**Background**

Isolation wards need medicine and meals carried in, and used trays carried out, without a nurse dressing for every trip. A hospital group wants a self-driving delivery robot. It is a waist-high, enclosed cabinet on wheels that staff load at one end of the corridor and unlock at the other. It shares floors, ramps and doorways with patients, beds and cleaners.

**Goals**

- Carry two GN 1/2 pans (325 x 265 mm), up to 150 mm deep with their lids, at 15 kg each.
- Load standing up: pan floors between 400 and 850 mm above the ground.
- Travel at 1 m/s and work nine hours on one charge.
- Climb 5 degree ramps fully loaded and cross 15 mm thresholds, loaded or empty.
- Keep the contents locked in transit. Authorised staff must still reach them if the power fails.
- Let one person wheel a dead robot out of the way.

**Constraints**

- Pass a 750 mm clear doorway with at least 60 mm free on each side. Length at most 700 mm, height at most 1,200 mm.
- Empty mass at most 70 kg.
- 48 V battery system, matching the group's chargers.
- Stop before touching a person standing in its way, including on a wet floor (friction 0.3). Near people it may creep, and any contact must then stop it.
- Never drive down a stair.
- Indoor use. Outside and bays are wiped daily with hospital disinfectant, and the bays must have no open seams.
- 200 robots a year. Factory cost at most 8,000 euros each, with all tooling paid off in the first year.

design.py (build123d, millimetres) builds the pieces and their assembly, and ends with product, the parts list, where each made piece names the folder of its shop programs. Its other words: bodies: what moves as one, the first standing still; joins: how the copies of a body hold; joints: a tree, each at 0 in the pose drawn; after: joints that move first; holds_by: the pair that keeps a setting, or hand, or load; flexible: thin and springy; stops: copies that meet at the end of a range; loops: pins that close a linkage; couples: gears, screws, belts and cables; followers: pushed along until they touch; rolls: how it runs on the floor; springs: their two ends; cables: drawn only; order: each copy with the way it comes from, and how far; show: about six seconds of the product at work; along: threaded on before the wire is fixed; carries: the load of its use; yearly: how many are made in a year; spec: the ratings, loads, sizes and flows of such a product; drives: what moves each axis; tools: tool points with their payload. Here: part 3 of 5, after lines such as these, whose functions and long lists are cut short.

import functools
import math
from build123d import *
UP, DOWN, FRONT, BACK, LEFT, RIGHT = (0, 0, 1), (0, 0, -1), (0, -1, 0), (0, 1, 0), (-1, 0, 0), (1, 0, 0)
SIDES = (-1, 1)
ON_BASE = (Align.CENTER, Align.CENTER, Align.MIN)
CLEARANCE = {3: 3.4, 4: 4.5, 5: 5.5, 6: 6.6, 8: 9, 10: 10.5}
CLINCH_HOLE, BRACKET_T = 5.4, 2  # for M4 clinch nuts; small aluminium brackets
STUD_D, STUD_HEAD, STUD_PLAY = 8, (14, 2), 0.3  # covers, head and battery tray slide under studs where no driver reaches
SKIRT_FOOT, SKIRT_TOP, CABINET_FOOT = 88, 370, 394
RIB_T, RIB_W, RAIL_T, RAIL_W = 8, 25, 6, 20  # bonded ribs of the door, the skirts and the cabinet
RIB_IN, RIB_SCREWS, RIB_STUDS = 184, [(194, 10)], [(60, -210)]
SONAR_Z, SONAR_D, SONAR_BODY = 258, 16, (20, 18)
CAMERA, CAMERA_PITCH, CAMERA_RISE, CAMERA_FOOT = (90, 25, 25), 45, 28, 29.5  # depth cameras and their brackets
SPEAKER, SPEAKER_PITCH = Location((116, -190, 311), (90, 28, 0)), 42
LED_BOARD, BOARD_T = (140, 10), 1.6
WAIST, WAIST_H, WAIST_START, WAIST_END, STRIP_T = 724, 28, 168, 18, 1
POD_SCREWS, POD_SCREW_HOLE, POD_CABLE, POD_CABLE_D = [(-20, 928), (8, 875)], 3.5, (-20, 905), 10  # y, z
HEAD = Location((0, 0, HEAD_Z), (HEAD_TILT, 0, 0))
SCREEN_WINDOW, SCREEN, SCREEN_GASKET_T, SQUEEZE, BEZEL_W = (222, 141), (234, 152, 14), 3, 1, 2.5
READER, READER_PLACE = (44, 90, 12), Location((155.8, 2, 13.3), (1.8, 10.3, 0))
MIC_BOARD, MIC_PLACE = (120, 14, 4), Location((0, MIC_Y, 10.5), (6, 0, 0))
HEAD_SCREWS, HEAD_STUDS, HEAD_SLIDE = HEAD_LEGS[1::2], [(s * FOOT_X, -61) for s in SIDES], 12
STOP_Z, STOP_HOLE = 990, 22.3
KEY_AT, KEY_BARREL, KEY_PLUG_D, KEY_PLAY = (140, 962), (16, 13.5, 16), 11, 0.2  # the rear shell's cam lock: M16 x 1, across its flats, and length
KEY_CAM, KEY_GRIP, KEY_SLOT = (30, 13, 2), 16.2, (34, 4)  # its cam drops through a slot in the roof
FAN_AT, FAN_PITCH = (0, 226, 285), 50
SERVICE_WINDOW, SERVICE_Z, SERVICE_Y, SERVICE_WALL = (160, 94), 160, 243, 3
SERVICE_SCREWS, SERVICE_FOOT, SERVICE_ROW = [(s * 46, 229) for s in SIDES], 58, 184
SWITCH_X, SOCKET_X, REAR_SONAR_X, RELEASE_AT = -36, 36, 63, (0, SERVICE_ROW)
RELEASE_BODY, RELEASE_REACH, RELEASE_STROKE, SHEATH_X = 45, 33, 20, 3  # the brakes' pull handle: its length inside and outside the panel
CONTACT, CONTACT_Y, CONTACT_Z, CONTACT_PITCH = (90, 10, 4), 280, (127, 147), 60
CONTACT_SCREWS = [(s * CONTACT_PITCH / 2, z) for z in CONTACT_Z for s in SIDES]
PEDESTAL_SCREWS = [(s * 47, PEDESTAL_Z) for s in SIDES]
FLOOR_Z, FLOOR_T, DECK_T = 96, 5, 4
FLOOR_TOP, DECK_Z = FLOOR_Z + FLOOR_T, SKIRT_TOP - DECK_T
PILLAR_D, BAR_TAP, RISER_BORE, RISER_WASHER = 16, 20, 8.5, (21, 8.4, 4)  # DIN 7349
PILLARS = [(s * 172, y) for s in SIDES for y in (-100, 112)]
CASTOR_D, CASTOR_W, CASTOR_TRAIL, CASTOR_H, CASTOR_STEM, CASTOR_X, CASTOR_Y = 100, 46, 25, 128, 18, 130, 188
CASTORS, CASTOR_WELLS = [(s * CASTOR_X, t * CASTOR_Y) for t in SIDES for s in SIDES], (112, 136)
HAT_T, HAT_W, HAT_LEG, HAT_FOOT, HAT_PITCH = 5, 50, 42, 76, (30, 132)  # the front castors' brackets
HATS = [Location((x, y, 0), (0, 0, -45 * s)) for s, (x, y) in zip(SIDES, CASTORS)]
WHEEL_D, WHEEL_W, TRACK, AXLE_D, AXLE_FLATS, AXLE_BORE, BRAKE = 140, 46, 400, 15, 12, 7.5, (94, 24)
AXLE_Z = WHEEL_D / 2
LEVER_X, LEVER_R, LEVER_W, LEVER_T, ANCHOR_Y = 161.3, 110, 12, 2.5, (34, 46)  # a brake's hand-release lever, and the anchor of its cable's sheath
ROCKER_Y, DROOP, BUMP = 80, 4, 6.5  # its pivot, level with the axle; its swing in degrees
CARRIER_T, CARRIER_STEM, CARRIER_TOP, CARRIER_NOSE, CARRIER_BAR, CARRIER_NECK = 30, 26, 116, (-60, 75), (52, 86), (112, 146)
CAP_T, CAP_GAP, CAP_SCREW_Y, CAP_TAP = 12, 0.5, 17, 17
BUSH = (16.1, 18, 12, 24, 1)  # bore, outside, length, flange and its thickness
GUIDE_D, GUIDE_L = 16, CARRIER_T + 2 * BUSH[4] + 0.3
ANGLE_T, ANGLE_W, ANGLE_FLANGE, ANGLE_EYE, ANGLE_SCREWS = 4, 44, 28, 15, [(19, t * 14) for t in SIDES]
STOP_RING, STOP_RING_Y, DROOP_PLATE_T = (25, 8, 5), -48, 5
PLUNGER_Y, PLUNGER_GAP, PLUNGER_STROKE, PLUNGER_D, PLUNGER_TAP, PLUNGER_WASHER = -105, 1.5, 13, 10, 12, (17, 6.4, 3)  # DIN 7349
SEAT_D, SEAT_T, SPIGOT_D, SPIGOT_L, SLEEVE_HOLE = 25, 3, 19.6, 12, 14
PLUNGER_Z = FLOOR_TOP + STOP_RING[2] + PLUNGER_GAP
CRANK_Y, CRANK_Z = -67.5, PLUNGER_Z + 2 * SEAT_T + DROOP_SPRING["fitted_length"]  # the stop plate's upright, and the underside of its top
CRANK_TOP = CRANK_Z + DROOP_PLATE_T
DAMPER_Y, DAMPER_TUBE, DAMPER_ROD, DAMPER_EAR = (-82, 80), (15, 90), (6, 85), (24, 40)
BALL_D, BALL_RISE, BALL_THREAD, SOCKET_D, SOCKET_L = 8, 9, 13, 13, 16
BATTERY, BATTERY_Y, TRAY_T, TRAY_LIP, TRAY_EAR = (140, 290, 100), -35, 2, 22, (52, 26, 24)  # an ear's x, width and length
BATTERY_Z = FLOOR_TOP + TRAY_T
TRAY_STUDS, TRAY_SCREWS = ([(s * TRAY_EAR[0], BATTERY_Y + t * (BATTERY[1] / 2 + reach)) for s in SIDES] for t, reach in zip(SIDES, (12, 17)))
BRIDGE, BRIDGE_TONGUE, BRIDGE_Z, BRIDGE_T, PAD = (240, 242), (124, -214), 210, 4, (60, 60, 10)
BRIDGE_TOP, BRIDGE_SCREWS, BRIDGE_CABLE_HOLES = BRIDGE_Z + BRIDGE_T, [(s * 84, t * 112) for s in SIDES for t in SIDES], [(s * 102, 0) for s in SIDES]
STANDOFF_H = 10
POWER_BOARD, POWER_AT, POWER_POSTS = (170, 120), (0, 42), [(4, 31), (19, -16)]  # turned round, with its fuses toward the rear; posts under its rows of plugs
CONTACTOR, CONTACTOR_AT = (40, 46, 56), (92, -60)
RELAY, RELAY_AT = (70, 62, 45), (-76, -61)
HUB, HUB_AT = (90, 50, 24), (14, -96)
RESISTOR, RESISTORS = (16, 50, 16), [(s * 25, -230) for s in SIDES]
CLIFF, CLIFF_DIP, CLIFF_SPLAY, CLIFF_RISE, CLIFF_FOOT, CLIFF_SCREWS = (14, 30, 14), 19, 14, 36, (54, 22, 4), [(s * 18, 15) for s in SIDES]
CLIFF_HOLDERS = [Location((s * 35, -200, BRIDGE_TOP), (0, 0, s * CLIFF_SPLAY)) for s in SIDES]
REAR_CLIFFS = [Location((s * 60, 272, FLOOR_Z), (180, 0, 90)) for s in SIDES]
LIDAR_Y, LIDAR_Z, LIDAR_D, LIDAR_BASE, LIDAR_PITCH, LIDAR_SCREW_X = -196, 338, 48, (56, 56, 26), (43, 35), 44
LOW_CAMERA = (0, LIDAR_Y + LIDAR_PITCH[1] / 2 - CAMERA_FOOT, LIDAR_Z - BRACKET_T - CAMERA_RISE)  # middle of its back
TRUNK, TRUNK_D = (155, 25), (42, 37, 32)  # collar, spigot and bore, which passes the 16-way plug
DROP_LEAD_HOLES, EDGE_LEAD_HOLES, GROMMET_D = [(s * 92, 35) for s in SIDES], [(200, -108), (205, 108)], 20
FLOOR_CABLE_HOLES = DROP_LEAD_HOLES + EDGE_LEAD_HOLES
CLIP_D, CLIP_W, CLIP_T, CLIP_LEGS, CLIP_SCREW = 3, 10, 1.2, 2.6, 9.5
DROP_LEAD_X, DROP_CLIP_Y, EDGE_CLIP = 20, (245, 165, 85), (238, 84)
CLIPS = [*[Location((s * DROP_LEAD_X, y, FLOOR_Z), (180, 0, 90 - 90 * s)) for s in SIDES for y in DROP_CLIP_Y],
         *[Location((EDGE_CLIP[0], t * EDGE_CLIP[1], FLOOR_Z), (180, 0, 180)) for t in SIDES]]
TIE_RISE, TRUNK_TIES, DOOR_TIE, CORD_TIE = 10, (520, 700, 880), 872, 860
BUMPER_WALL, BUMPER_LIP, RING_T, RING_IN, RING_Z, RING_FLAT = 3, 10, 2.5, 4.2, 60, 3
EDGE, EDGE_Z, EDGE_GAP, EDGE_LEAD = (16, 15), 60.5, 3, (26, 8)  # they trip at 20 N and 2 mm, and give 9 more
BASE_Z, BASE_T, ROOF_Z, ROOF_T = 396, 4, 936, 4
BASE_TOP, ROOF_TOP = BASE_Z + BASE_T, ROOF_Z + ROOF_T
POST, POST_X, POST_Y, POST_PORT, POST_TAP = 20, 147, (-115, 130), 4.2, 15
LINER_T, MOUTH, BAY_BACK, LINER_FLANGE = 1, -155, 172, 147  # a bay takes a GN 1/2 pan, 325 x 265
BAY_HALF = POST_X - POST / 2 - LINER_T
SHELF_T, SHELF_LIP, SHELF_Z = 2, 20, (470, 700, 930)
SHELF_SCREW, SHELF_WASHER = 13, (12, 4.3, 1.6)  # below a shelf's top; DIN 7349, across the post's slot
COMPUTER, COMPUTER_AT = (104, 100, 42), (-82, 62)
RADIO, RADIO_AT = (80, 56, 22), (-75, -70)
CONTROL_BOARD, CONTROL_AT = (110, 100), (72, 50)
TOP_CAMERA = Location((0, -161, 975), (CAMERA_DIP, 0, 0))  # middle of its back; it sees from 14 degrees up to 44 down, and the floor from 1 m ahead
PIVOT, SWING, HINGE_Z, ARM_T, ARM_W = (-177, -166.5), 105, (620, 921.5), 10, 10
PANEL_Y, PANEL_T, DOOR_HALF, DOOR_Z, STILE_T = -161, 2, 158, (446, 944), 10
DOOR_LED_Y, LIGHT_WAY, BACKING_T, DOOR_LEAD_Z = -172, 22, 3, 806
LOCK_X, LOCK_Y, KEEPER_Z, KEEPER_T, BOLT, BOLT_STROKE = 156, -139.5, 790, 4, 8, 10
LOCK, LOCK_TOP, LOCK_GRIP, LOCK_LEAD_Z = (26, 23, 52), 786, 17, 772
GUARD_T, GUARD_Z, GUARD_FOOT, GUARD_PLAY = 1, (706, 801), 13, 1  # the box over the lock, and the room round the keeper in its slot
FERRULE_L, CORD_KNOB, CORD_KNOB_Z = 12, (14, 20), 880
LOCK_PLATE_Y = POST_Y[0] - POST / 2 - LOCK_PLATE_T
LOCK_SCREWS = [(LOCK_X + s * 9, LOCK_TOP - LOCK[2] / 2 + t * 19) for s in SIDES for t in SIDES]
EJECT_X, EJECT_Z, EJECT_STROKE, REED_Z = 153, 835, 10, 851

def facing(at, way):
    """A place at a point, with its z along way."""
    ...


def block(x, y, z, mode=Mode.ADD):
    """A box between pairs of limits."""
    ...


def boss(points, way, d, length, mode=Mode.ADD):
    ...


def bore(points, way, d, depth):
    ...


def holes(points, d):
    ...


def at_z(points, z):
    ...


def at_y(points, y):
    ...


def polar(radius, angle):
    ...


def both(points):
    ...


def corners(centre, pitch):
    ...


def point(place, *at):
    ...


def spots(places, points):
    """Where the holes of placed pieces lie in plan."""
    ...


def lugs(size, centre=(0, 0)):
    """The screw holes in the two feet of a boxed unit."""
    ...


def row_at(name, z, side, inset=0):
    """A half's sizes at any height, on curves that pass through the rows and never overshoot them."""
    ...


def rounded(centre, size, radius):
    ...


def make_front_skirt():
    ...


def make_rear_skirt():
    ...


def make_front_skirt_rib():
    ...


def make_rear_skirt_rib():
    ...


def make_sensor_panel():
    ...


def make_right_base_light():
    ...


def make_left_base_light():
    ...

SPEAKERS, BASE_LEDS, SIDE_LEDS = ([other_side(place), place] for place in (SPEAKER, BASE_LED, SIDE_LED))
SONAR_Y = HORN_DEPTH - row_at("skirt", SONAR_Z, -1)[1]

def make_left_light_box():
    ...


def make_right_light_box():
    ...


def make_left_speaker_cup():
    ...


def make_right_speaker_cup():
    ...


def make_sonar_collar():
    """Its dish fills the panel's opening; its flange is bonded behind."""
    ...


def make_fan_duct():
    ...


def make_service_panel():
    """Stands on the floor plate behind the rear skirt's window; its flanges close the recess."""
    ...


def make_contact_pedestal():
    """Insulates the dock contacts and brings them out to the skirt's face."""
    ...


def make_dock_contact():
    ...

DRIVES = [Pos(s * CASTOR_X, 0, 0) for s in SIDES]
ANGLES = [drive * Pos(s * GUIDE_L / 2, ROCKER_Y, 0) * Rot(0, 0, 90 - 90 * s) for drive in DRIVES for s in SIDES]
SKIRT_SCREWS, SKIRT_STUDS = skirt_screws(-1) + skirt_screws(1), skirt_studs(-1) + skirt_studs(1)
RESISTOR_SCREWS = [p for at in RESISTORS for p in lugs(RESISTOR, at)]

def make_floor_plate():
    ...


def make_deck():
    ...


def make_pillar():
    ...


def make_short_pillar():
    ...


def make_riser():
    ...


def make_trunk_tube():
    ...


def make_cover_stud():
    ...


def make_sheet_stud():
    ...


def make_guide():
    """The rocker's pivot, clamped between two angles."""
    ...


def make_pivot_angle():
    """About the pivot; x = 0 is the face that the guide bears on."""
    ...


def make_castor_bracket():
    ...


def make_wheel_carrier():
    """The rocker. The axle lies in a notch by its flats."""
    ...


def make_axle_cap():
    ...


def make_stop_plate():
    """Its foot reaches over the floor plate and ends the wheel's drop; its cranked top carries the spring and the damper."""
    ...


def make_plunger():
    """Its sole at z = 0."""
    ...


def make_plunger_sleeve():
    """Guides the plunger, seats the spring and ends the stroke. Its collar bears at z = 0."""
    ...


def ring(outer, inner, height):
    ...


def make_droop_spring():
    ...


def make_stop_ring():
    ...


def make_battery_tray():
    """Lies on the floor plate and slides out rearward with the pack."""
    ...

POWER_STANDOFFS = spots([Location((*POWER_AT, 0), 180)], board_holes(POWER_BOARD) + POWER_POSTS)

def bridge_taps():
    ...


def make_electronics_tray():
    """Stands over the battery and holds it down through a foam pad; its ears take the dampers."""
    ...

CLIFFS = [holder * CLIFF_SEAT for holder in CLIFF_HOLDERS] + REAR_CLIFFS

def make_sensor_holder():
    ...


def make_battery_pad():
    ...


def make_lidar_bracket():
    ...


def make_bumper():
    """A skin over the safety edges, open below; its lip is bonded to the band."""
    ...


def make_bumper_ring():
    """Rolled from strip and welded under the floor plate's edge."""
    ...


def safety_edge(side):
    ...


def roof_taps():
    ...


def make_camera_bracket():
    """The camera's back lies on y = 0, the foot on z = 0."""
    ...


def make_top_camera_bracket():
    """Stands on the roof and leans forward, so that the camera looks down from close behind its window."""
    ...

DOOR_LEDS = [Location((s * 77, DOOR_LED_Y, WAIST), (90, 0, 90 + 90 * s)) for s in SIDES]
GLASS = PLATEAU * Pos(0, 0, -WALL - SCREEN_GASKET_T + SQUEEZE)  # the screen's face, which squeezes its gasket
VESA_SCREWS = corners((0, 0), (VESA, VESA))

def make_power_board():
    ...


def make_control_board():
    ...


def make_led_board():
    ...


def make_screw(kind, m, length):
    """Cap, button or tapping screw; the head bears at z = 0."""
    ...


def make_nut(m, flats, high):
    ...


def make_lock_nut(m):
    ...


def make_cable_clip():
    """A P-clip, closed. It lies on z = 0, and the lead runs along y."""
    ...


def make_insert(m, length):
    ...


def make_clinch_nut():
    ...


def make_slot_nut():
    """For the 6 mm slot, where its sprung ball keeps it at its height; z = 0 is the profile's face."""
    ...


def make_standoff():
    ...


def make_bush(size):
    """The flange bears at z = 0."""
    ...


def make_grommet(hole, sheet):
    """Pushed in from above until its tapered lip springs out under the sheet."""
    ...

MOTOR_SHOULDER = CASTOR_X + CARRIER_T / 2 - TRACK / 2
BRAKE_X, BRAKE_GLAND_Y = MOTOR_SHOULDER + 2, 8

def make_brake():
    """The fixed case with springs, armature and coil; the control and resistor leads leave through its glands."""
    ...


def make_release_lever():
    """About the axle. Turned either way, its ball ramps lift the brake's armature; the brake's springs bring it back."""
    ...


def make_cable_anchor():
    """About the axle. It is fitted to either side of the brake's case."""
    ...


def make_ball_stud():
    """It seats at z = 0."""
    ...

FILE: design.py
def damper_end(d, length):
    """The tube or the rod, along x from the middle of its ball socket, which opens downward."""
    with BuildPart() as end:
        boss([(0, 0, -0.3 * BALL_D)], UP, SOCKET_D, BALL_D)
        boss([(0.4 * SOCKET_D, 0, 0)], RIGHT, BALL_D, SOCKET_L - 0.4 * SOCKET_D)
        boss([(SOCKET_L, 0, 0)], RIGHT, d, length)
        Sphere(BALL_D / 2 + 0.1, mode=Mode.SUBTRACT)
    return end.part


def make_damper_tube():
    with BuildPart() as tube:
        add(damper_end(*DAMPER_TUBE))
        bore([(SOCKET_L + DAMPER_TUBE[1], 0, 0)], LEFT, DAMPER_ROD[0] + 0.2, DAMPER_TUBE[1] - 6)
    return tube.part


def make_damper_rod():
    return damper_end(*DAMPER_ROD)


def make_brake_disc():
    """Lined on both faces, on the wheel's hub."""
    start = BRAKE_X + BRAKE[1] - 7.8
    with BuildPart() as disc:
        boss([(start, 0, 0)], RIGHT, BRAKE[0] - 14, 5)
        boss([(start, 0, 0)], RIGHT, 36, -WHEEL_W / 2 - start)
        bore([(start, 0, 0)], RIGHT, 21, BRAKE[1])
    return disc.part


def make_motor_stator():
    """The axle with its flats and cable bore, and the wound core. About the wheel's middle; the axle points to -x."""
    shoulder = MOTOR_SHOULDER
    with BuildPart() as stator:
        boss([(shoulder, 0, 0)], LEFT, AXLE_D, CARRIER_T + 2)
        Box(200, 20, AXLE_FLATS, mode=Mode.INTERSECT)
        boss([(shoulder, 0, 0)], RIGHT, 20, 17 - shoulder)
        boss([(-12, 0, 0)], RIGHT, 100, 24)
        bore([(shoulder - CARRIER_T - 2, 0, 0)], RIGHT, AXLE_BORE, CARRIER_T + 10)
    return stator.part


def make_motor_rotor():
    """The magnet drum between its two bearing covers."""
    with BuildPart() as rotor:
        boss([(-WHEEL_W / 2 + 2, 0, 0)], RIGHT, 116, WHEEL_W - 4)
        boss([(-WHEEL_W / 2, 0, 0)], RIGHT, 50, WHEEL_W)
        bore([(-12.5, 0, 0)], RIGHT, 101, 25)
        bore([(-WHEEL_W / 2, 0, 0)], RIGHT, 20.1, WHEEL_W / 2 + 17.2)
        for s in SIDES:
            boss([(s * (WHEEL_W / 2 - 2), *polar(52, 60 * k)) for k in range(6)], (s, 0, 0), 6, 1.8)  # cover screws
    return rotor.part


def make_tyre():
    with BuildPart() as tyre:
        boss([(-WHEEL_W / 2, 0, 0)], RIGHT, WHEEL_D, WHEEL_W)
        fillet(tyre.edges().filter_by(GeomType.CIRCLE), 6)
        bore([(-WHEEL_W / 2, 0, 0)], RIGHT, 116, WHEEL_W)
    return tyre.part


CASTOR_AXLE, CASTOR_TREAD = CASTOR_D / 2 - CASTOR_H, 16


def make_castor_mount():
    """It seats at z = 0."""
    with BuildPart() as mount:
        with BuildSketch():
            RegularPolygon(11, 6, major_radius=False)
        extrude(amount=-5)
        boss([(0, 0, 0)], UP, 10, CASTOR_STEM)
        boss([(0, 0, -5)], DOWN, 36, 9)  # ball race
        boss([(0, 0, 0)], DOWN, 10, 48)
    return mount.part


def make_castor_hood():
    """It trails toward +y."""
    gap, axle = CASTOR_W - 2 * CASTOR_TREAD, (CASTOR_TRAIL, CASTOR_AXLE)
    with BuildPart() as hood:
        boss([(0, 0, -14.2)], DOWN, 34, CASTOR_D / 2)
        boss([(-gap / 2, *axle)], RIGHT, CASTOR_D - 8, gap)
        for s in SIDES:
            bore([(s * gap / 2, *axle)], (s, 0, 0), CASTOR_D + 2, CASTOR_TREAD)
        boss([(4 - CASTOR_W / 2, *axle)], RIGHT, 8, CASTOR_W - 8)
        bore([(0, 0, 0)], DOWN, 10.2, 48.2)
    return hood.part


def make_castor_wheel():
    """Its outer face at z = 0."""
    with BuildPart() as wheel:
        boss([(0, 0, 0)], DOWN, CASTOR_D, CASTOR_TREAD - 0.3)
        fillet(wheel.edges().filter_by(GeomType.CIRCLE), 2.5)
        bore([(0, 0, 0)], DOWN, CASTOR_D - 22, 1.5)
        bore([(0, 0, -3.9)], DOWN, 8.2, CASTOR_TREAD)
    return wheel.part


def make_battery():
    with BuildPart() as pack:
        Box(*BATTERY, align=ON_BASE)
        fillet(pack.edges(), 4)
        sockets((48,), BATTERY[1] / 2, 84, (16, 9))  # XT60, above the cells
        sockets((20,), BATTERY[1] / 2, 84, (10, 6))  # bus
    return pack.part


def boxed(size, m):
    """A case on two feet."""
    with BuildPart() as case:
        extrude(rounded((0, 0), size[:2], 2), amount=size[2])
        with BuildSketch():
            RectangleRounded(min(size[0] - 2, 30), size[1] + 24, 3)
            holes(lugs(size), CLEARANCE[m])
        extrude(amount=2)
    return case.part


def sockets(xs, y, z, size=(13, 6)):
    with Locations(*[(x, y, z) for x in xs]):
        Box(size[0], 12, size[1], mode=Mode.SUBTRACT)


def make_contactor():
    with BuildPart() as contactor:
        add(boxed(CONTACTOR, 4))
        boss([(0, t * 12, CONTACTOR[2]) for t in SIDES], UP, 6, 10)  # main studs
        block((-15, 15), (-1, 1), (CONTACTOR[2], CONTACTOR[2] + 12))
    return contactor.part


def make_safety_relay():
    with BuildPart() as relay:
        add(boxed(RELAY, 4))
        for t in SIDES:  # terminal rows
            block((-30, 30), (t * 18, t * 28), (RELAY[2], RELAY[2] + 8))
    return relay.part


def make_usb_hub():
    with BuildPart() as hub:
        add(boxed(HUB, 4))
        sockets((-34, 34), -HUB[1] / 2, 14)
        sockets((-34, 34), HUB[1] / 2, 14)
    return hub.part


def make_brake_resistor():
    with BuildPart() as resistor:
        add(boxed(RESISTOR, 3))
        with Locations(*[(s * RESISTOR[0] / 2, 0, z) for s in SIDES for z in (6, 10, 14)]):  # fins
            Box(4, RESISTOR[1], 1.5, mode=Mode.SUBTRACT)
    return resistor.part


def make_cliff_sensor():
    with BuildPart() as sensor:
        add(boxed(CLIFF, 3))
        boss([(0, t * 7, CLIFF[2]) for t in SIDES], UP, 8, 3)  # lenses
    return sensor.part


def make_computer():
    with BuildPart() as computer:
        add(boxed(COMPUTER, 4))
        with BuildSketch(Plane.XY.offset(COMPUTER[2])):  # fan grille
            with PolarLocations(20, 12):
                SlotOverall(18, 4)
        extrude(amount=-3, mode=Mode.SUBTRACT)
        for z in (12, 22, 32):
            sockets((-38, 24, 42), -COMPUTER[1] / 2, z)
        sockets((24, 42), COMPUTER[1] / 2, 22)
    return computer.part


def make_radio():
    with BuildPart() as radio:
        add(boxed(RADIO, 4))
        boss([(s * 30, -RADIO[1] / 2, 14) for s in SIDES], FRONT, 9, 26)  # stub antennas
        sockets((35,), RADIO[1] / 2, 12, (8, 8))
    return radio.part


def make_lidar():
    with BuildPart() as lidar:
        extrude(rounded((0, 0), LIDAR_BASE[:2], 9), amount=LIDAR_BASE[2])
        boss([(0, 0, LIDAR_BASE[2])], UP, LIDAR_D, BASE_Z - 4 - LIDAR_Z - LIDAR_BASE[2])
        chamfer(lidar.edges().group_by(Axis.Z)[-1], 2)
        bore(at_z(corners((0, 0), LIDAR_PITCH), 0), UP, 3, 6)
        sockets((0,), LIDAR_BASE[1] / 2, 12)
    return lidar.part


def make_depth_camera():
    """About the middle of its back; it looks along -y."""
    with BuildPart() as camera:
        with BuildSketch(Plane.XZ):
            SlotOverall(CAMERA[0], CAMERA[2])
        extrude(amount=CAMERA[1])
        bore([(x, -CAMERA[1], 0) for x in (-32, -17, 12, 32)], BACK, 9, 1)
        bore([(s * CAMERA_PITCH / 2, 0, 0) for s in SIDES], FRONT, 3, 6)
        sockets((38,), 0, 0, (4, 9))
    return camera.part


def make_pod_camera():
    """Its face at y = 0."""
    with BuildPart() as camera:
        block((-10, 10), (0, 14), (-16, 16))
        bore([(0, 0, 0)], BACK, 11, 1.5)
    return camera.part


def make_sonar():
    """Its shoulder at z = 0."""
    with BuildPart() as sonar:
        boss([(0, 0, 0)], UP, SONAR_D, 8)
        boss([(0, 0, 0)], DOWN, *SONAR_BODY)
    return sonar.part


def make_speaker():
    """The front of its flange at z = 0."""
    with BuildPart() as speaker:
        with BuildSketch():
            RectangleRounded(52, 52, 5)
            holes(corners((0, 0), (SPEAKER_PITCH, SPEAKER_PITCH)), 3.4)
        extrude(amount=-2)
        with Locations(facing((0, 0, -2), DOWN)):
            Cone(23, 15, 16, align=ON_BASE)
        boss([(0, 0, -18)], DOWN, 40, 14)
        with Locations(facing((0, 0, 0), DOWN)):
            Cone(21, 7, 10, align=ON_BASE, mode=Mode.SUBTRACT)
    return speaker.part


def make_fan():
    with BuildPart() as fan:
        with BuildSketch():
            RectangleRounded(60, 60, 4)
            holes([(0, 0)], 57)
            holes(corners((0, 0), (FAN_PITCH, FAN_PITCH)), 4.3)
        extrude(amount=15)
        boss([(0, 0, 0)], UP, 29, 14)
        with PolarLocations(21, 3):
            Box(17, 3.5, 2.4, align=ON_BASE)
        with PolarLocations(20, 7):
            with Locations(Location((0, 0, 8.5), (40, 0, 0))):
                Box(14, 13, 1)
    return fan.part


def make_lock_case():
    """About the bolt's axis, with its top at z = 0."""
    w, t, h = LOCK
    with BuildPart() as case:
        block((-w / 2, w / 2), (-t / 2, t / 2), (-h, 0))
        bore([(x - LOCK_X, t / 2, z - LOCK_TOP) for x, z in LOCK_SCREWS], FRONT, CLEARANCE[3], t)
        bore([(x - LOCK_X, t / 2 - LOCK_GRIP, z - LOCK_TOP) for x, z in LOCK_SCREWS], FRONT, 6, t)
        block((-BOLT / 2 - 0.1, BOLT / 2 + 0.1), (-BOLT / 2 - 0.1, BOLT / 2 + 0.1), (-14 - BOLT_STROKE, 0), Mode.SUBTRACT)
        bore([(0, 0, 0)], DOWN, 4.2, h)
    return case.part


def make_lock_bolt():
    """Bevelled toward the door; its tail is the manual release."""
    with BuildPart() as bolt:
        with BuildSketch(Plane.YZ):
            Polygon((-BOLT / 2, -14), (BOLT / 2, -14), (BOLT / 2, 12), (BOLT / 2 - 1, 12), (-BOLT / 2, 3), align=None)
        extrude(amount=BOLT / 2, both=True)
        boss([(0, 0, -14)], DOWN, 4, LOCK[2] - 12)
        boss([(0, 0, -LOCK[2])], DOWN, 8, 3)
    return bolt.part


def make_cord_ferrule():
    """The threaded end of the release cable's sheath; it seats at z = 0."""
    with BuildPart() as ferrule:
        with BuildSketch():
            RegularPolygon(5, 6, major_radius=False)
        extrude(amount=-4)
        boss([(0, 0, 0)], DOWN, 7, FERRULE_L)
        boss([(0, 0, 0)], UP, 6, 7)
        Hole(1)
    return ferrule.part


def make_cord_knob():
    d, length = CORD_KNOB
    with BuildPart() as knob:
        boss([(0, 0, length)], DOWN, d, length / 2)
        fillet(knob.edges().filter_by(GeomType.CIRCLE), 2)
        boss([(0, 0, 0)], UP, d / 2, length)
    return knob.part

def make_key_barrel():
    """Its head seats at z = 0."""
    d, flats, length = KEY_BARREL
    with BuildPart() as barrel:
        boss([(0, 0, 0)], DOWN, d, length)
        Box(d, flats, 2 * length, mode=Mode.INTERSECT)
        boss([(0, 0, 0)], UP, d + 3, 2)
        chamfer(barrel.edges().group_by(Axis.Z)[-1], 0.8)
        Hole(KEY_PLUG_D / 2 + 0.05)
    return barrel.part


def make_key_plug():
    with BuildPart() as plug:
        boss([(0, 0, 2)], DOWN, KEY_PLUG_D, KEY_GRIP + 2)
        block((-1.15, 1.15), (-3.4, 3.4), (-14.5, 2), Mode.SUBTRACT)  # keyway
    return plug.part


def make_key_cam():
    """Locked, along x, with the screw that holds it on the plug's square."""
    reach, w, t = KEY_CAM
    with BuildPart() as cam:
        extrude(Pos(0, 0, -KEY_GRIP) * rounded((reach / 2 - w / 4, 0), (reach + w / 2, w), 3), amount=-t)
        with BuildSketch(Plane.XY.offset(-KEY_GRIP - t)):
            RegularPolygon(3.5, 6, major_radius=False)
        extrude(amount=-3.5)
    return cam.part


def make_stop_body():
    """22 mm emergency stop; its collar seats at z = 0."""
    with BuildPart() as collar:
        boss([(0, 0, 0)], UP, 29.5, 11)
        boss([(0, 0, 0)], DOWN, 22, 17)
        bore([(0, 0, 11)], DOWN, 16.2, 11)
    return collar.part


def make_stop_head():
    with BuildPart() as head:
        boss([(0, 0, 39)], DOWN, 40, 19)
        fillet(head.edges().filter_by(GeomType.CIRCLE).sort_by(Axis.Z)[-1], 7)
        boss([(0, 0, 5)], UP, 16, 15)
    return head.part


def make_stop_contacts():
    with BuildPart() as contacts:
        block((-15, 15), (-19, 19), (-12, -22))
        block((-10, 10), (-19, 19), (-22, -47))
        bore([(0, 0, -12)], DOWN, 22.1, 5)
    return contacts.part


def make_main_switch():
    """Its bezel seats at z = 0."""
    with BuildPart() as switch:
        boss([(0, 0, 0)], UP, 30, 4)
        block((-4, 4), (-14, 14), (4, 14))
        boss([(0, 0, 0)], DOWN, 22, 34)
        boss([(s * 6, 0, -34) for s in SIDES], DOWN, 5, 8)
    return switch.part


def make_charge_socket():
    """GX16 panel socket under its cap; the flange seats at z = 0."""
    with BuildPart() as socket:
        boss([(0, 0, 0)], UP, 19, 9)
        chamfer(socket.edges().filter_by(GeomType.CIRCLE).sort_by(Axis.Z)[-1], 1)
        boss([(0, 0, 0)], DOWN, 16, 10)
        boss([(s * 3.5, 0, -10) for s in SIDES], DOWN, 2.5, 5)
    return socket.part


def make_release_body():
    """Holds the ratchet, and the ends of both sheaths. Its bezel seats at z = 0."""
    with BuildPart() as case:
        boss([(0, 0, 0)], UP, 20, 3)
        boss([(0, 0, 0)], DOWN, 16, 12)
        boss([(0, 0, 0)], DOWN, 14, RELEASE_BODY)
        bore([(0, 0, 5 - RELEASE_BODY)], UP, 8.2, RELEASE_BODY)
        bore([(s * SHEATH_X, 0, -RELEASE_BODY) for s in SIDES], UP, 2, 5)  # wires
    return case.part


def make_release_handle():
    """Pushed home, with its bar upright."""
    with BuildPart() as handle:
        boss([(0, -20, RELEASE_REACH)], BACK, 12, 40)
        fillet(handle.edges().filter_by(GeomType.CIRCLE), 3)
        boss([(0, 0, RELEASE_REACH)], DOWN, 8, RELEASE_REACH + RELEASE_BODY - 5)
    return handle.part


def make_module(size):
    """A flat unit with its face at z = 0."""
    with BuildPart() as unit:
        extrude(rounded((0, 0), size[:2], 1), amount=-size[2])
    return unit.part


def make_screen():
    with BuildPart() as screen:
        add(make_module(SCREEN))
        bore(at_z(VESA_SCREWS, -SCREEN[2]), UP, 4, 6)
    return screen.part


# ================================================================ places
def on_each(points, way):
    return [facing(p, way) for p in points]


MOTORS = [Rot(0, 0, turn) * Pos(TRACK / 2, 0, AXLE_Z) for turn in (180, 0)]
CAP_Z = AXLE_Z - AXLE_FLATS / 2 - CAP_T
WAISTS = [Location((0, 0, WAIST), (0, 180, 0)), Location((0, 0, WAIST))]
POST_OUT, POST_BACK = POST_X + POST / 2, POST_Y[1] + POST / 2
SHELF_FIXINGS = [(s, y, z - SHELF_SCREW) for z in SHELF_Z for s in SIDES for y in POST_Y]
DOOR_BACK, STOP_Y = PANEL_Y + PANEL_T, row_at("cabinet", STOP_Z, 1)[1]
STOP = facing((0, STOP_Y, STOP_Z), BACK)
PIN_TOP, ARM_TOP = (z + ARM_T for z in HINGE_Z)
FLIP, LEVEL = Rot(180, 0, 0), Rot(0, 0, 90)
COVER_STUDS = on_each(at_z(SKIRT_STUDS, FLOOR_TOP) + at_z(both(RIB_STUDS), BASE_TOP), UP)
SHEET_STUDS = on_each(at_z(TRAY_STUDS, FLOOR_TOP) + at_z(HEAD_STUDS, ROOF_TOP), UP)
TIES = [*[facing((BAY_HALF + LINER_T, TRUNK[1], z), RIGHT) for z in TRUNK_TIES],
        facing((-POST_OUT, POST_Y[0], DOOR_TIE), LEFT) * LEVEL, facing((POST_OUT, POST_Y[1], CORD_TIE), RIGHT)]
CAMERAS = [Pos(*LOW_CAMERA), TOP_CAMERA]
LEVERS, RELEASE = [Pos(s * LEVER_X, 0, AXLE_Z) for s in SIDES], facing(*at_y([RELEASE_AT], SERVICE_Y), BACK)
ROD_BALL, TUBE_BALL = Vector(0, DAMPER_Y[0], CRANK_TOP + BALL_RISE), Vector(0, DAMPER_Y[1], BRIDGE_Z - BALL_RISE)
DAMPER_WAY = (TUBE_BALL - ROD_BALL).normalized()
ROD_END, TUBE_END = (Location(Plane(ball, x_dir=DAMPER_WAY * s, z_dir=Vector(RIGHT).cross(DAMPER_WAY) * s)) for ball, s in ((ROD_BALL, 1), (TUBE_BALL, -1)))
FERRULE_Z = GUARD_Z[0] - GUARD_T / 2
POWER_TOP, CONTROL_TOP = BRIDGE_TOP + STANDOFF_H + BOARD_T, ROOF_TOP + STANDOFF_H + BOARD_T

# Where the plugs stand on the two boards, from their middles. Only plugs that may change places without harm fit each other's headers
POWER_PLUGS = {"battery": (-48, -30), "switch": (4, -31), "contactor": (30, -49), "right motor": (74, -38), "left motor": (74, -14),
               "dock": (-60, 2), "socket": (-62, 16), "pack": (-76, -10),
               "right light": (-69, 52), "right speaker": (-59, 52), "right drop": (-44, 52), "front sonar": (-27, 52), "lidar": (-7, 52), "hub": (10, 52), "front edge": (21, 52),
               "left drop": (38, 52), "left speaker": (59, 52), "left light": (69, 52),
               "right drive": (-68, 40), "trunk": (-41, 40), "watch": (-16, 40), "rear edge": (0, 40), "fan": (12, 40), "relay": (44, 40), "left drive": (68, 40),
               "right rear drop": (-73, 28), "right sonar": (-55, 28), "guards": (-19, 26.5), "left sonar": (55, 28), "left rear drop": (73, 28)}
CONTROL_PLUGS = {"left door light": (-40, -43), "right door light": (-30, -43), "left light": (-20, -43), "right light": (-10, -43), "lock": (12, -43), "reed": (28, -43),
                 "computer": (-36, 43), "trunk": (-8, 43), "watch": (17, 43), "stop": (35, 43)}


def power_plug(name, lane, right=0, back=0):
    """Down from the height of a lane into a plug of the power board, or to a pin so far from its middle."""
    x, y = (a - b for a, b in zip(POWER_AT, POWER_PLUGS[name]))
    return [(x + right, y + back, lane), (x + right, y + back, POWER_TOP)]


def control_plug(name, lane):
    x, y = (a + b for a, b in zip(CONTROL_AT, CONTROL_PLUGS[name]))
    return [(x, y, lane), (x, y, CONTROL_TOP)]


def computer_plug(x, z, end=-1):
    y = COMPUTER_AT[1] + end * COMPUTER[1] / 2
    return [(COMPUTER_AT[0] + x, y + end * 24, ROOF_TOP + z), (COMPUTER_AT[0] + x, y - end * 6, ROOF_TOP + z)]


def hub_plug(x, end, out=20):
    y = HUB_AT[1] + end * HUB[1] / 2
    return [(HUB_AT[0] + x, y + end * out, BRIDGE_TOP + 14), (HUB_AT[0] + x, y - end * 6, BRIDGE_TOP + 14)]


def relay_plug(x, end, lane):
    return [(RELAY_AT[0] + x, RELAY_AT[1] + end * 23, z) for z in (lane, BRIDGE_TOP + RELAY[2] + 8)]


def trunk(right, back, foot, top):
    """Up through the tube, the ties on the liner and the roof."""
    x, y, tied = TRUNK[0] + right, TRUNK[1] + back, BAY_HALF + LINER_T + TIE_RISE + right
    return [(x, y, foot), (x, y, BASE_TOP + 15), (tied, y, TRUNK_TIES[0] - 30), (tied, y, TRUNK_TIES[-1] + 10), (x, y, ROOF_Z - 8), (x, y, top)]


def lead(d, colour, path, moving="frame", count=0, ends=(), bend=4.5):
    """A cable along a path whose corners have a radius of bend diameters; its first count corners ride on the moving body, and its ends may have bodies of their own."""
    path = [Vector(*p) for p in path]
    legs = [b - a for a, b in zip(path, path[1:])]
    room = [leg.length * (1 if k in (0, len(legs) - 1) else 0.49) for k, leg in enumerate(legs)]
    through = [(0, path[0], legs[0])]
    for k, (a, b) in enumerate(zip(legs, legs[1:]), 1):
        cut = min(max(bend * d * math.tan(math.radians(a.get_angle(b)) / 2), 4), room[k - 1] - 0.1, room[k] - 0.1)
        through += [(k, path[k] - a.normalized() * cut, a), (k, path[k] + b.normalized() * cut, b)]
    through.append((len(legs), path[-1], legs[-1]))
    riders = {k: moving if k < count else "frame" for k in range(len(path))} | dict(zip((0, len(legs)), ends))
    return {"d": d, "finish": colour + " rubber", "through": [[riders[k], [round(v, 1) for v in p], [round(v, 3) for v in way.normalized()]] for k, p, way in through]}


def harness():
    """Every cable."""
    socket_y, socket_z, inside, clipped = BATTERY_Y + BATTERY[1] / 2 - 6, BATTERY_Z + 84, SERVICE_Y - SERVICE_WALL, FLOOR_Z - CLIP_T - CLIP_D / 2
    cables = [
        *[lead(5, colour, [(48 + 3.6 * s, socket_y, socket_z), (48 + 3.6 * s, 134, socket_z), (48 + 3.6 * s, 134, 275 - 3 * s), *power_plug("battery", 275 - 3 * s, 0, 3.6 * s)])
          for colour, s in zip(("black", "red"), SIDES)],
        lead(3, "grey", [(20, socket_y, socket_z), (20, 127, socket_z), (70, 127, 255), *power_plug("pack", 255)]),
        *[lead(5, "red", [(SWITCH_X + 6 * s, SERVICE_Y - 42, SERVICE_ROW), (SWITCH_X + 6 * s, 165, SERVICE_ROW), (SWITCH_X + 6 * s, 140, 275), *power_plug("switch", 275, 5 * s)]) for s in SIDES],
        *[lead(5, "red", [(CONTACTOR_AT[0], CONTACTOR_AT[1] + 12 * s, z) for z in (BRIDGE_TOP + CONTACTOR[2] + 10, 312 - 3 * s)] + power_plug("contactor", 312 - 3 * s, 10 * s)) for s in SIDES],
        lead(4, "blue", [(CONTACTOR_AT[0] + 14, CONTACTOR_AT[1] - 18, z) for z in (BRIDGE_TOP + CONTACTOR[2], 325)] + relay_plug(26, -1, 325)),
        lead(5, "grey", relay_plug(-24, 1, 292)[::-1] + power_plug("relay", 292)),
        lead(6, "yellow", relay_plug(20, 1, 310)[::-1] + power_plug("guards", 310)),
        *[lead(2.5, colour, [(SOCKET_X + 3.5 * s, SERVICE_Y - 15, SERVICE_ROW), (SOCKET_X + 3.5 * s, 180, SERVICE_ROW), (SOCKET_X + 3.5 * s, 150, 248 + 2 * s), *power_plug("socket", 248 + 2 * s, -4 * s)])
          for colour, s in zip(("black", "red"), SIDES)],
        *[lead(2.5, colour, [(CONTACT_PITCH / 2, CONTACT_Y - 6.1, z), (CONTACT_PITCH / 2, 200, z), (14 + 2 * s, 160, 286 + 2 * s), *power_plug("dock", 286 + 2 * s, -2 * s)])
          for colour, z, s in zip(("black", "red"), CONTACT_Z, SIDES)],
        lead(3, "red", [(-20, FAN_AT[1] - 15, FAN_AT[2] + 26), (-20, 170, FAN_AT[2] + 26), *power_plug("fan", 295)]),
        lead(4, "black", hub_plug(34, 1, 40)[::-1] + [(HUB_AT[0] + 34, HUB_AT[1] + 65, 270), *power_plug("hub", 270)]),
        lead(4, "black", [(3, LIDAR_Y + 22, LIDAR_Z + 12), (3, -130, LIDAR_Z + 12), (HUB_AT[0] + 34, HUB_AT[1] - 65, 290), *hub_plug(34, -1, 40)]),
        lead(4, "yellow", [(-3, LIDAR_Y + 22, LIDAR_Z + 12), (-3, -120, LIDAR_Z + 12), *power_plug("lidar", 335)]),
        lead(4, "blue", [(38, LOW_CAMERA[1] - 6, LOW_CAMERA[2]), (38, HUB_AT[1] - 75, LOW_CAMERA[2]), (HUB_AT[0] - 34, HUB_AT[1] - 65, 290), *hub_plug(-34, -1, 40)]),
        lead(3, "grey", [(0, SONAR_Y + 26, SONAR_Z), (0, -150, SONAR_Z), *power_plug("front sonar", SONAR_Z)]),
        # The trunk
        lead(7, "black", power_plug("trunk", 322)[::-1] + trunk(2.7, 0, 322, 992) + control_plug("trunk", 992)),
        lead(4, "grey", power_plug("watch", 332)[::-1] + trunk(-2.4, 3, 332, 980) + control_plug("watch", 980)),
        lead(5, "blue", hub_plug(-34, 1, 40)[::-1] + [(HUB_AT[0] - 34, HUB_AT[1] + 65, 340), *trunk(-3, -2, 340, 999), (15, 112, 972), (-20, 136, ROOF_TOP + 22), *computer_plug(24, 22, 1)]),
        lead(4, "black", computer_plug(42, 22, 1)[::-1] + [(0, 118, 982), *control_plug("computer", 982)]),
        lead(4, "yellow", [(5, STOP_Y - 47, STOP_Z + 8), (5, STOP_Y - 70, STOP_Z + 8), *control_plug("stop", STOP_Z + 8)]),
        lead(4, "blue", [(RADIO_AT[0] + 35, RADIO_AT[1] + 22, ROOF_TOP + 12), computer_plug(42, 12)[1]]),
        lead(4, "blue", [point(TOP_CAMERA, 38, -6, 0), point(TOP_CAMERA, 38, 20, 0), (38, -105, ROOF_TOP + 32), (-40, -50, ROOF_TOP + 32), computer_plug(42, 32)[1]]),
        lead(4, "black", [point(HEAD * GLASS, -60, -45, -SCREEN[2]), (-60, -42, ROOF_TOP + 32), (-120, -30, ROOF_TOP + 32), computer_plug(-38, 32)[1]]),
        lead(3, "grey", [point(HEAD * READER_PLACE, -8, -30, -READER[2]), (146, -27, 982), (0, -40, 978), *computer_plug(24, 32)]),
        lead(3, "grey", [point(HEAD * MIC_PLACE, 0, 0, -MIC_BOARD[2]), (0, -130, 975), (-10, -100, ROOF_TOP + 12), (-15, -20, ROOF_TOP + 12), *computer_plug(24, 12)]),
        # The lock
        lead(3, "red", [(LOCK_X + LOCK[0] / 2, LOCK_Y, LOCK_LEAD_Z), (181, LOCK_Y, LOCK_LEAD_Z), (178, -80, 790), (163, -24, 860), (163, -24, 976), *control_plug("lock", 976)]),
        lead(3, "grey", [(EJECT_X, LOCK_PLATE_Y - 6, REED_Z), (178, LOCK_PLATE_Y - 6, REED_Z), (176, -80, 860), (157, -24, 890), (157, -24, 968), *control_plug("reed", 968)]),
        # A sheathed cable draws the bolt without power. Its wire is bare only inside the guard, and its knob lies behind the locked rear shell
        lead(1.5, "grey", [(LOCK_X, LOCK_Y, z) for z in (LOCK_TOP - LOCK[2] - 3, FERRULE_Z - FERRULE_L)], "bolt", 1),
        lead(4, "red", [(LOCK_X, LOCK_Y, FERRULE_Z - FERRULE_L), (LOCK_X, LOCK_Y, 675), (175, LOCK_Y, 590), (175, POST_Y[1], 590),
                        *[(POST_OUT + TIE_RISE, POST_Y[1], z) for z in (720, CORD_KNOB_Z)]], bend=10),
    ]
    for s, side, speaker, base_led, side_led, door_led, (rx, ry), cliff, rear_cliff in zip(SIDES, ("left", "right"), SPEAKERS, BASE_LEDS, SIDE_LEDS, DOOR_LEDS, RESISTORS, CLIFFS, REAR_CLIFFS):
        end, gland, gland_z, (hx, hy) = LED_BOARD[0] / 2, s * (TRACK / 2 + BRAKE_X + 8), AXLE_Z + BRAKE[0] / 2 + 5, DROP_LEAD_HOLES[s > 0]
        pull = lambda start, stop: [*[(s * LEVER_X, y, AXLE_Z + LEVER_R) for y in (start, 110)], *[(s * SHEATH_X, y, SERVICE_ROW) for y in (160, stop)]]
        cables += [
            lead(7, "black", [(s * (CASTOR_X - CARRIER_T / 2), 0, AXLE_Z), (s * 89, 0, AXLE_Z), (s * 89, 0, 130), (s * 86, 14, 165), (s * 99, 0, 198), (s * 99, 0, 292), *power_plug(side + " motor", 292)],
                 side + " carrier", 2),
            lead(4.5, "grey", [(gland, BRAKE_GLAND_Y, gland_z), (gland, BRAKE_GLAND_Y, 158), (s * 106, 0, 162), (s * 106, 0, 266), *power_plug(side + " drive", 266)], side + " carrier", 2),
            lead(4.5, "blue", [(gland, -BRAKE_GLAND_Y, gland_z), (gland, -BRAKE_GLAND_Y, 152), (s * 102, -30, 156), (s * 102, -185, 156), (rx, ry + 20, 156), (rx, ry + 20, FLOOR_TOP + RESISTOR[2])], side + " carrier", 2),
            lead(3, "grey", [point(cliff, CLIFF[0] / 2, 0, 6), point(cliff, 22, 0, 6), (s * 42, -150, 272), *power_plug(side + " drop", 280)]),
            lead(3, "grey", [point(rear_cliff, 0, s * CLIFF[1] / 2, 8), (s * DROP_LEAD_X, rear_cliff.position.Y, clipped), (s * DROP_LEAD_X, 60, clipped), (s * 45, hy, clipped),
                             (hx, hy, 80), (hx, hy, 130), (s * 103, 6.5, 190), (s * 103, 6.5, 256), *power_plug(side + " rear drop", 256)]),
            # The brake's release cable: its wire from the lever to the handle, and its sheath from the anchor to the handle's body
            lead(1.5, "grey", pull(LEVER_W / 2, SERVICE_Y - RELEASE_BODY + 5), side + " carrier", 1, (side + " lever", "release handle"), bend=50 / 1.5),
            lead(5, "black", pull(ANCHOR_Y[1] - 6, SERVICE_Y - RELEASE_BODY), side + " carrier", 1, bend=50 / 5),
            lead(3, "grey", [(s * REAR_SONAR_X, inside - SONAR_BODY[1], SERVICE_ROW), (s * REAR_SONAR_X, 195, SERVICE_ROW), (s * 60, 150, 302), *power_plug(side + " sonar", 302)]),
            *[lead(1.8, colour, [point(speaker, 0, tag, -32), point(speaker, 0, tag, -60), *power_plug(side + " speaker", 300 + tag, tag / 3.2)])
              for colour, tag in (("red", 4), ("black", -4))],
            lead(3, "white", [point(base_led, end - 4, 0, BOARD_T), point(base_led, end + 2, 0, 5), point(base_led, end + 22, 0, 3), point(base_led, end + 10, 0, -70), (s * 64, -100, 282),
                              *power_plug(side + " light", 282)]),
            lead(3, "white", [point(side_led, end, 0, BOARD_T + 2), point(side_led, end + 9, 0, BOARD_T + 2), point(side_led, end + 9, 0, -22), (s * 158, -15, 800), (s * 158, -15, 965),
                                *control_plug(side + " light", 965)]),
            lead(3, "white", [point(door_led, end, 0, BOARD_T + 1.5), (s * 2, DOOR_LED_Y - 3, WAIST), (s * 2, PANEL_Y - 3.5, WAIST + 2), (s * 2, PANEL_Y - 3.5, DOOR_LEAD_Z + 2 * s),
                              (-172, PANEL_Y - 4, DOOR_LEAD_Z + 2 * s), (-172, PANEL_Y - 2, 840 + 2 * s), (-POST_OUT - TIE_RISE, -150, DOOR_TIE + 2 * s),
                              (-POST_OUT - TIE_RISE, -80, DOOR_TIE + 2 * s), (-163, -24 + 2 * s, 890), (-163, -24 + 2 * s, 972), *control_plug(side + " door light", 972)], "door", 5),
            lead(3, "blue", [(s * 220, POD_CABLE[0] - 6, POD_CABLE[1] - 2), (s * 205, *POD_CABLE), (s * 164, -17, POD_CABLE[1]), (s * 164, -17, ROOF_TOP + 22), *computer_plug(24 if s > 0 else -38, 22)]),
        ]
    for t, name, (hx, hy) in zip(SIDES, ("front", "rear"), EDGE_LEAD_HOLES):
        x, y, z = EDGE_CLIP[0], t * EDGE_LEAD[0], EDGE_Z + EDGE[1] / 2
        cables.append(lead(3, "yellow", [(259, y, z), (x, y, z), (x, t * 60, clipped), (x, hy, clipped), (hx, hy, 82), (hx, hy, 250), (hx, t * 50, 300), *power_plug(name + " edge", 300)]))
    return cables


if __name__ == "__main__":
    m3x6, m3x8, m4x6, m4x8, m4x10, m4x12, m5x8, m5x10, m8x16 = (make_screw("button", *size) for size in ((3, 6), (3, 8), (4, 6), (4, 8), (4, 10), (4, 12), (5, 8), (5, 10), (8, 16)))
    tapping, insert_m3, slot_nut, led_board, sonar = make_screw("tapping", 2.9, 9.5), make_insert(3, 6), make_slot_nut(), make_led_board(), make_sonar()

    def copies(piece, places):
        return [place * piece for place in places]

    assembly = Compound(children=[
        Pos(0, 0, FLOOR_Z) * make_floor_plate(),  # Floor plate-1
        Pos(0, 0, RING_Z) * make_bumper_ring(),  # Bumper ring-1
        Pos(0, 0, EDGE_Z) * safety_edge(-1),  # Front edge-1
        Pos(0, 0, EDGE_Z) * safety_edge(1),  # Rear edge-1
        make_bumper(),  # Bumper-1
        *copies(make_castor_bracket(), HATS),  # Castor bracket
        *copies(make_castor_mount(), on_each(at_z(CASTORS, CASTOR_H), UP)),  # Castor mount
        *copies(make_castor_hood(), on_each(at_z(CASTORS, CASTOR_H), UP)),  # Castor hood
        *copies(make_castor_wheel(), [facing((x + s * CASTOR_W / 2, y + CASTOR_TRAIL, CASTOR_D / 2), (s, 0, 0)) for x, y in CASTORS for s in SIDES]),  # Castor wheel
        *copies(m5x10, on_each(at_z(spots(HATS, corners((0, 0), HAT_PITCH)), FLOOR_TOP + HAT_T), UP)),  # Castor screw
        *copies(make_lock_nut(10), on_each(at_z(CASTORS[:2], CASTOR_H + HAT_T), UP)),  # Castor nut
        *copies(make_grommet(GROMMET_D, FLOOR_T), on_each(at_z(FLOOR_CABLE_HOLES, FLOOR_Z), UP)),  # Floor grommet
        *copies(make_cable_clip(), CLIPS),  # Cable clip
        *copies(m4x6, [place * Pos(CLIP_SCREW, 0, CLIP_LEGS) for place in CLIPS]),  # Clip screw
        *copies(make_pillar(), on_each(at_z(PILLARS, FLOOR_TOP), UP)),  # Pillar
        *copies(make_short_pillar(), on_each(at_z(BRIDGE_SCREWS, FLOOR_TOP), UP)),  # Short pillar
        *copies(m8x16, on_each(at_z(PILLARS + BRIDGE_SCREWS, FLOOR_Z), DOWN)),  # Floor screw
        *copies(make_stop_ring(), [d * Pos(0, *at) for at in ((STOP_RING_Y, FLOOR_Z - STOP_RING[2]), (STOP_RING_Y, FLOOR_TOP), (PLUNGER_Y, FLOOR_TOP)) for d in DRIVES]),  # Stop ring
        *copies(make_wheel_carrier(), DRIVES),  # Wheel carrier
        *copies(make_bush(BUSH), [d * facing((s * CARRIER_T / 2, ROCKER_Y, AXLE_Z), (s, 0, 0)) for d in DRIVES for s in SIDES]),  # Guide bush
        *copies(make_guide(), [d * facing((-GUIDE_L / 2, ROCKER_Y, AXLE_Z), RIGHT) for d in DRIVES]),  # Guide
        *copies(make_pivot_angle(), ANGLES),  # Pivot angle
        *copies(make_screw("cap", 10, 55), [facing((s * (CASTOR_X - GUIDE_L / 2 - ANGLE_T), ROCKER_Y, AXLE_Z), (-s, 0, 0)) for s in SIDES]),  # Rocker screw
        *copies(make_lock_nut(10), [facing((s * (CASTOR_X + GUIDE_L / 2 + ANGLE_T), ROCKER_Y, AXLE_Z), (s, 0, 0)) for s in SIDES]),  # Rocker nut
        *copies(m5x10, on_each(at_z(spots(ANGLES, ANGLE_SCREWS), FLOOR_Z - ANGLE_T), DOWN)),  # Angle screw
        *copies(make_stop_plate(), DRIVES),  # Stop plate
        *copies(make_screw("cap", 6, 20), [d * Pos(0, t * CAP_SCREW_Y, CARRIER_TOP + DROOP_PLATE_T) for d in DRIVES for t in SIDES]),  # Plate screw
        *copies(make_plunger_sleeve(), [d * Pos(0, PLUNGER_Y, CRANK_Z) for d in DRIVES]),  # Plunger sleeve
        *copies(make_droop_spring(), [d * Pos(0, PLUNGER_Y, PLUNGER_Z + SEAT_T) for d in DRIVES]),  # Droop spring
        *copies(make_plunger(), [d * Pos(0, PLUNGER_Y, PLUNGER_Z) for d in DRIVES]),  # Plunger
        *copies(ring(*PLUNGER_WASHER), [d * Pos(0, PLUNGER_Y, CRANK_TOP) for d in DRIVES]),  # Plunger washer
        *copies(make_screw("cap", 6, 12), [d * Pos(0, PLUNGER_Y, CRANK_TOP + PLUNGER_WASHER[2]) for d in DRIVES]),  # Plunger screw
        *copies(make_ball_stud(), [d * Pos(0, DAMPER_Y[0], CRANK_TOP) for d in DRIVES]),  # Rod stud
        *copies(make_damper_rod(), [d * ROD_END for d in DRIVES]),  # Damper rod
        *copies(make_damper_tube(), [d * TUBE_END for d in DRIVES]),  # Damper tube
        *copies(make_ball_stud(), [d * Pos(0, DAMPER_Y[1], BRIDGE_Z) * FLIP for d in DRIVES]),  # Tube stud
        *copies(make_lock_nut(6), [d * place for place in (Pos(0, DAMPER_Y[0], CRANK_Z) * FLIP, Pos(0, DAMPER_Y[1], BRIDGE_TOP)) for d in DRIVES]),  # Damper nut
        *copies(make_motor_stator(), MOTORS),  # Motor stator
        *copies(make_brake(), MOTORS),  # Brake
        *copies(make_brake_disc(), MOTORS),  # Brake disc
        *copies(make_release_lever(), LEVERS),  # Release lever
        *copies(make_cable_anchor(), LEVERS),  # Cable anchor
        *copies(make_motor_rotor(), MOTORS),  # Motor rotor
        *copies(make_tyre(), MOTORS),  # Tyre
        *copies(make_axle_cap(), [d * Pos(0, 0, CAP_Z) for d in DRIVES]),  # Axle cap
        *copies(make_screw("cap", 6, 25), [d * Pos(0, t * CAP_SCREW_Y, CAP_Z) * FLIP for d in DRIVES for t in SIDES]),  # Axle screw
        *copies(make_cover_stud(), COVER_STUDS),  # Cover stud
        *copies(m4x12, [place * Pos(0, 0, RAIL_T + STUD_PLAY + STUD_HEAD[1]) for place in COVER_STUDS]),  # Cover stud screw
        *copies(make_sheet_stud(), SHEET_STUDS),  # Sheet stud
        *copies(m4x8, [place * Pos(0, 0, BRACKET_T + STUD_PLAY + STUD_HEAD[1]) for place in SHEET_STUDS]),  # Sheet stud screw
        make_battery_tray(),  # Battery tray-1
        Pos(0, BATTERY_Y, BATTERY_Z) * make_battery(),  # Battery-1
        *copies(m5x8, on_each(at_z(TRAY_SCREWS, BATTERY_Z), UP)),  # Battery screw
        Pos(0, 0, BRIDGE_Z) * make_electronics_tray(),  # Electronics tray-1
        Pos(0, BATTERY_Y, BRIDGE_Z - PAD[2]) * make_battery_pad(),  # Battery pad-1
        *copies(m8x16, on_each(at_z(BRIDGE_SCREWS, BRIDGE_TOP), UP)),  # Tray screw
        *copies(make_grommet(GROMMET_D + 5, BRIDGE_T), on_each(at_z(BRIDGE_CABLE_HOLES, BRIDGE_Z), UP)),  # Tray grommet
        *copies(make_standoff(), on_each(at_z(POWER_STANDOFFS, BRIDGE_TOP) + at_z(roof_taps()[3][:4], ROOF_TOP), UP)),  # Standoff
        Pos(*POWER_AT, POWER_TOP - BOARD_T) * Rot(0, 0, 180) * make_power_board(),  # Power board-1
        Pos(*CONTROL_AT, CONTROL_TOP - BOARD_T) * make_control_board(),  # Control board-1
        *copies(m3x6, on_each(at_z(POWER_STANDOFFS, POWER_TOP) + at_z(roof_taps()[3][:4], CONTROL_TOP), UP)),  # Board screw
        Pos(*CONTACTOR_AT, BRIDGE_TOP) * make_contactor(),  # Contactor-1
        Pos(*RELAY_AT, BRIDGE_TOP) * make_safety_relay(),  # Safety relay-1
        Pos(*HUB_AT, BRIDGE_TOP) * make_usb_hub(),  # USB hub-1
        *copies(m4x6, on_each(at_z(bridge_taps()[4], BRIDGE_TOP + 2), UP)),  # Unit screw
        *copies(make_brake_resistor(), on_each(at_z(RESISTORS, FLOOR_TOP), UP)),  # Brake resistor
        *copies(make_cliff_sensor(), CLIFFS),  # Drop sensor
        *copies(m3x6, on_each(at_z(RESISTOR_SCREWS, FLOOR_TOP + 2), UP) + on_each(at_z(spots(REAR_CLIFFS, lugs(CLIFF)), FLOOR_Z - 2), DOWN)),  # Foot screw
        *copies(make_sensor_holder(), CLIFF_HOLDERS),  # Sensor holder
        *copies(m3x8, on_each(at_z(spots(CLIFF_HOLDERS, CLIFF_SCREWS), BRIDGE_TOP + CLIFF_FOOT[2]), UP)),  # Holder screw
        *copies(tapping, [place * Pos(x, y, 2) for place in CLIFFS[:2] for x, y in lugs(CLIFF)]),  # Sensor screw
        make_service_panel(),  # Service panel-1

        *copies(m4x8, on_each(at_z(SERVICE_SCREWS, FLOOR_TOP + SERVICE_WALL), UP)),  # Service screw
        make_contact_pedestal(),  # Contact pedestal-1
        *copies(tapping, on_each(at_y(PEDESTAL_SCREWS, SERVICE_Y - SERVICE_WALL), FRONT)),  # Pedestal screw
        *copies(make_dock_contact(), on_each([(0, CONTACT_Y, z) for z in CONTACT_Z], BACK)),  # Dock contact
        *copies(ring(7, 3.2, 0.5), on_each(at_y(CONTACT_SCREWS, CONTACT_Y - 4), FRONT)),  # Contact washer
        *copies(m3x8, on_each(at_y(CONTACT_SCREWS, CONTACT_Y - 4.5), FRONT)),  # Contact screw
        facing((SWITCH_X, SERVICE_Y, SERVICE_ROW), BACK) * make_main_switch(),  # Main switch-1
        facing((SWITCH_X, SERVICE_Y - SERVICE_WALL, SERVICE_ROW), FRONT) * make_nut(22, 27, 4),  # Switch nut-1
        facing((SOCKET_X, SERVICE_Y, SERVICE_ROW), BACK) * make_charge_socket(),  # Charge socket-1
        facing((SOCKET_X, SERVICE_Y - SERVICE_WALL, SERVICE_ROW), FRONT) * make_nut(16, 19, 3),  # Socket nut-1
        RELEASE * make_release_body(),  # Release body-1
        RELEASE * make_release_handle(),  # Release handle-1
        facing(*at_y([RELEASE_AT], SERVICE_Y - SERVICE_WALL), FRONT) * make_nut(16, 19, 3),  # Socket nut-2
        facing((0, SONAR_Y + 8, SONAR_Z), FRONT) * sonar,  # Sonar-1
        *copies(sonar, on_each([(s * REAR_SONAR_X, SERVICE_Y - SERVICE_WALL, SERVICE_ROW) for s in SIDES], BACK)),  # Sonar
        Pos(0, 0, DECK_Z) * make_deck(),  # Deck-1
        Pos(0, LIDAR_Y, LIDAR_Z) * make_lidar_bracket(),  # Lidar bracket-1
        Pos(0, LIDAR_Y, LIDAR_Z) * make_lidar(),  # Lidar-1
        *copies(m3x6, on_each(at_z(corners((0, LIDAR_Y), LIDAR_PITCH)[::2], LIDAR_Z - BRACKET_T), DOWN)),  # Lidar screw
        *copies(m3x8, on_each(at_z(corners((0, LIDAR_Y), LIDAR_PITCH)[1::2], LIDAR_Z - 2 * BRACKET_T), DOWN)),  # Long lidar screw
        *copies(make_clinch_nut(), on_each(at_z(both([(LIDAR_SCREW_X, LIDAR_Y)]), DECK_Z - BRACKET_T), DOWN) + on_each(at_z(HEAD_SCREWS, ROOF_TOP + BRACKET_T), UP)),  # Clinch nut
        *copies(m4x10, on_each(at_z(both([(LIDAR_SCREW_X, LIDAR_Y)]), SKIRT_TOP), UP)),  # Bracket screw
        *copies(make_riser(), on_each(at_z(PILLARS, SKIRT_TOP), UP)),  # Riser
        Pos(*TRUNK, SKIRT_TOP) * make_trunk_tube(),  # Trunk tube-1
        *copies(ring(*RISER_WASHER), on_each(at_z(PILLARS, BASE_TOP), UP)),  # Riser washer
        *copies(make_screw("cap", 8, 55), on_each(at_z(PILLARS, BASE_TOP + RISER_WASHER[2]), UP)),  # Riser screw
        make_front_skirt(),  # Front skirt-1
        make_rear_skirt(),  # Rear skirt-1
        Pos(0, 0, FLOOR_TOP) * make_front_skirt_rib(),  # Front skirt rib-1
        Pos(0, 0, FLOOR_TOP) * make_rear_skirt_rib(),  # Rear skirt rib-1
        *copies(m4x10, on_each(at_z(SKIRT_SCREWS, FLOOR_TOP + RAIL_T), UP)),  # Skirt screw
        BASE_LEDS[0] * make_left_light_box(),  # Left light box-1
        BASE_LEDS[1] * make_right_light_box(),  # Right light box-1
        SPEAKERS[0] * make_left_speaker_cup(),  # Left speaker cup-1
        SPEAKERS[1] * make_right_speaker_cup(),  # Right speaker cup-1
        make_sonar_collar(),  # Sonar collar-1
        make_sensor_panel(),  # Sensor panel-1
        make_left_base_light(),  # Left base light-1
        make_right_base_light(),  # Right base light-1
        *copies(led_board, BASE_LEDS + SIDE_LEDS + DOOR_LEDS),  # LED board
        *copies(make_depth_camera(), CAMERAS),  # Depth camera
        Location(LOW_CAMERA, (0, 180, 0)) * Pos(0, 0, -CAMERA_RISE) * make_camera_bracket(),  # Camera bracket-1
        make_top_camera_bracket(),  # Top camera bracket-1
        *copies(m3x6, [place * facing((s * CAMERA_PITCH / 2, BRACKET_T, 0), BACK) for place in CAMERAS for s in SIDES]),  # Camera screw
        *copies(make_speaker(), SPEAKERS),  # Speaker
        *copies(tapping, [place * Pos(x, y, -2) * FLIP for place in SPEAKERS for x, y in corners((0, 0), (SPEAKER_PITCH, SPEAKER_PITCH))]),  # Speaker screw
        make_fan_duct(),  # Fan duct-1
        facing((0, FAN_AT[1] - 15, FAN_AT[2]), BACK) * make_fan(),  # Fan-1
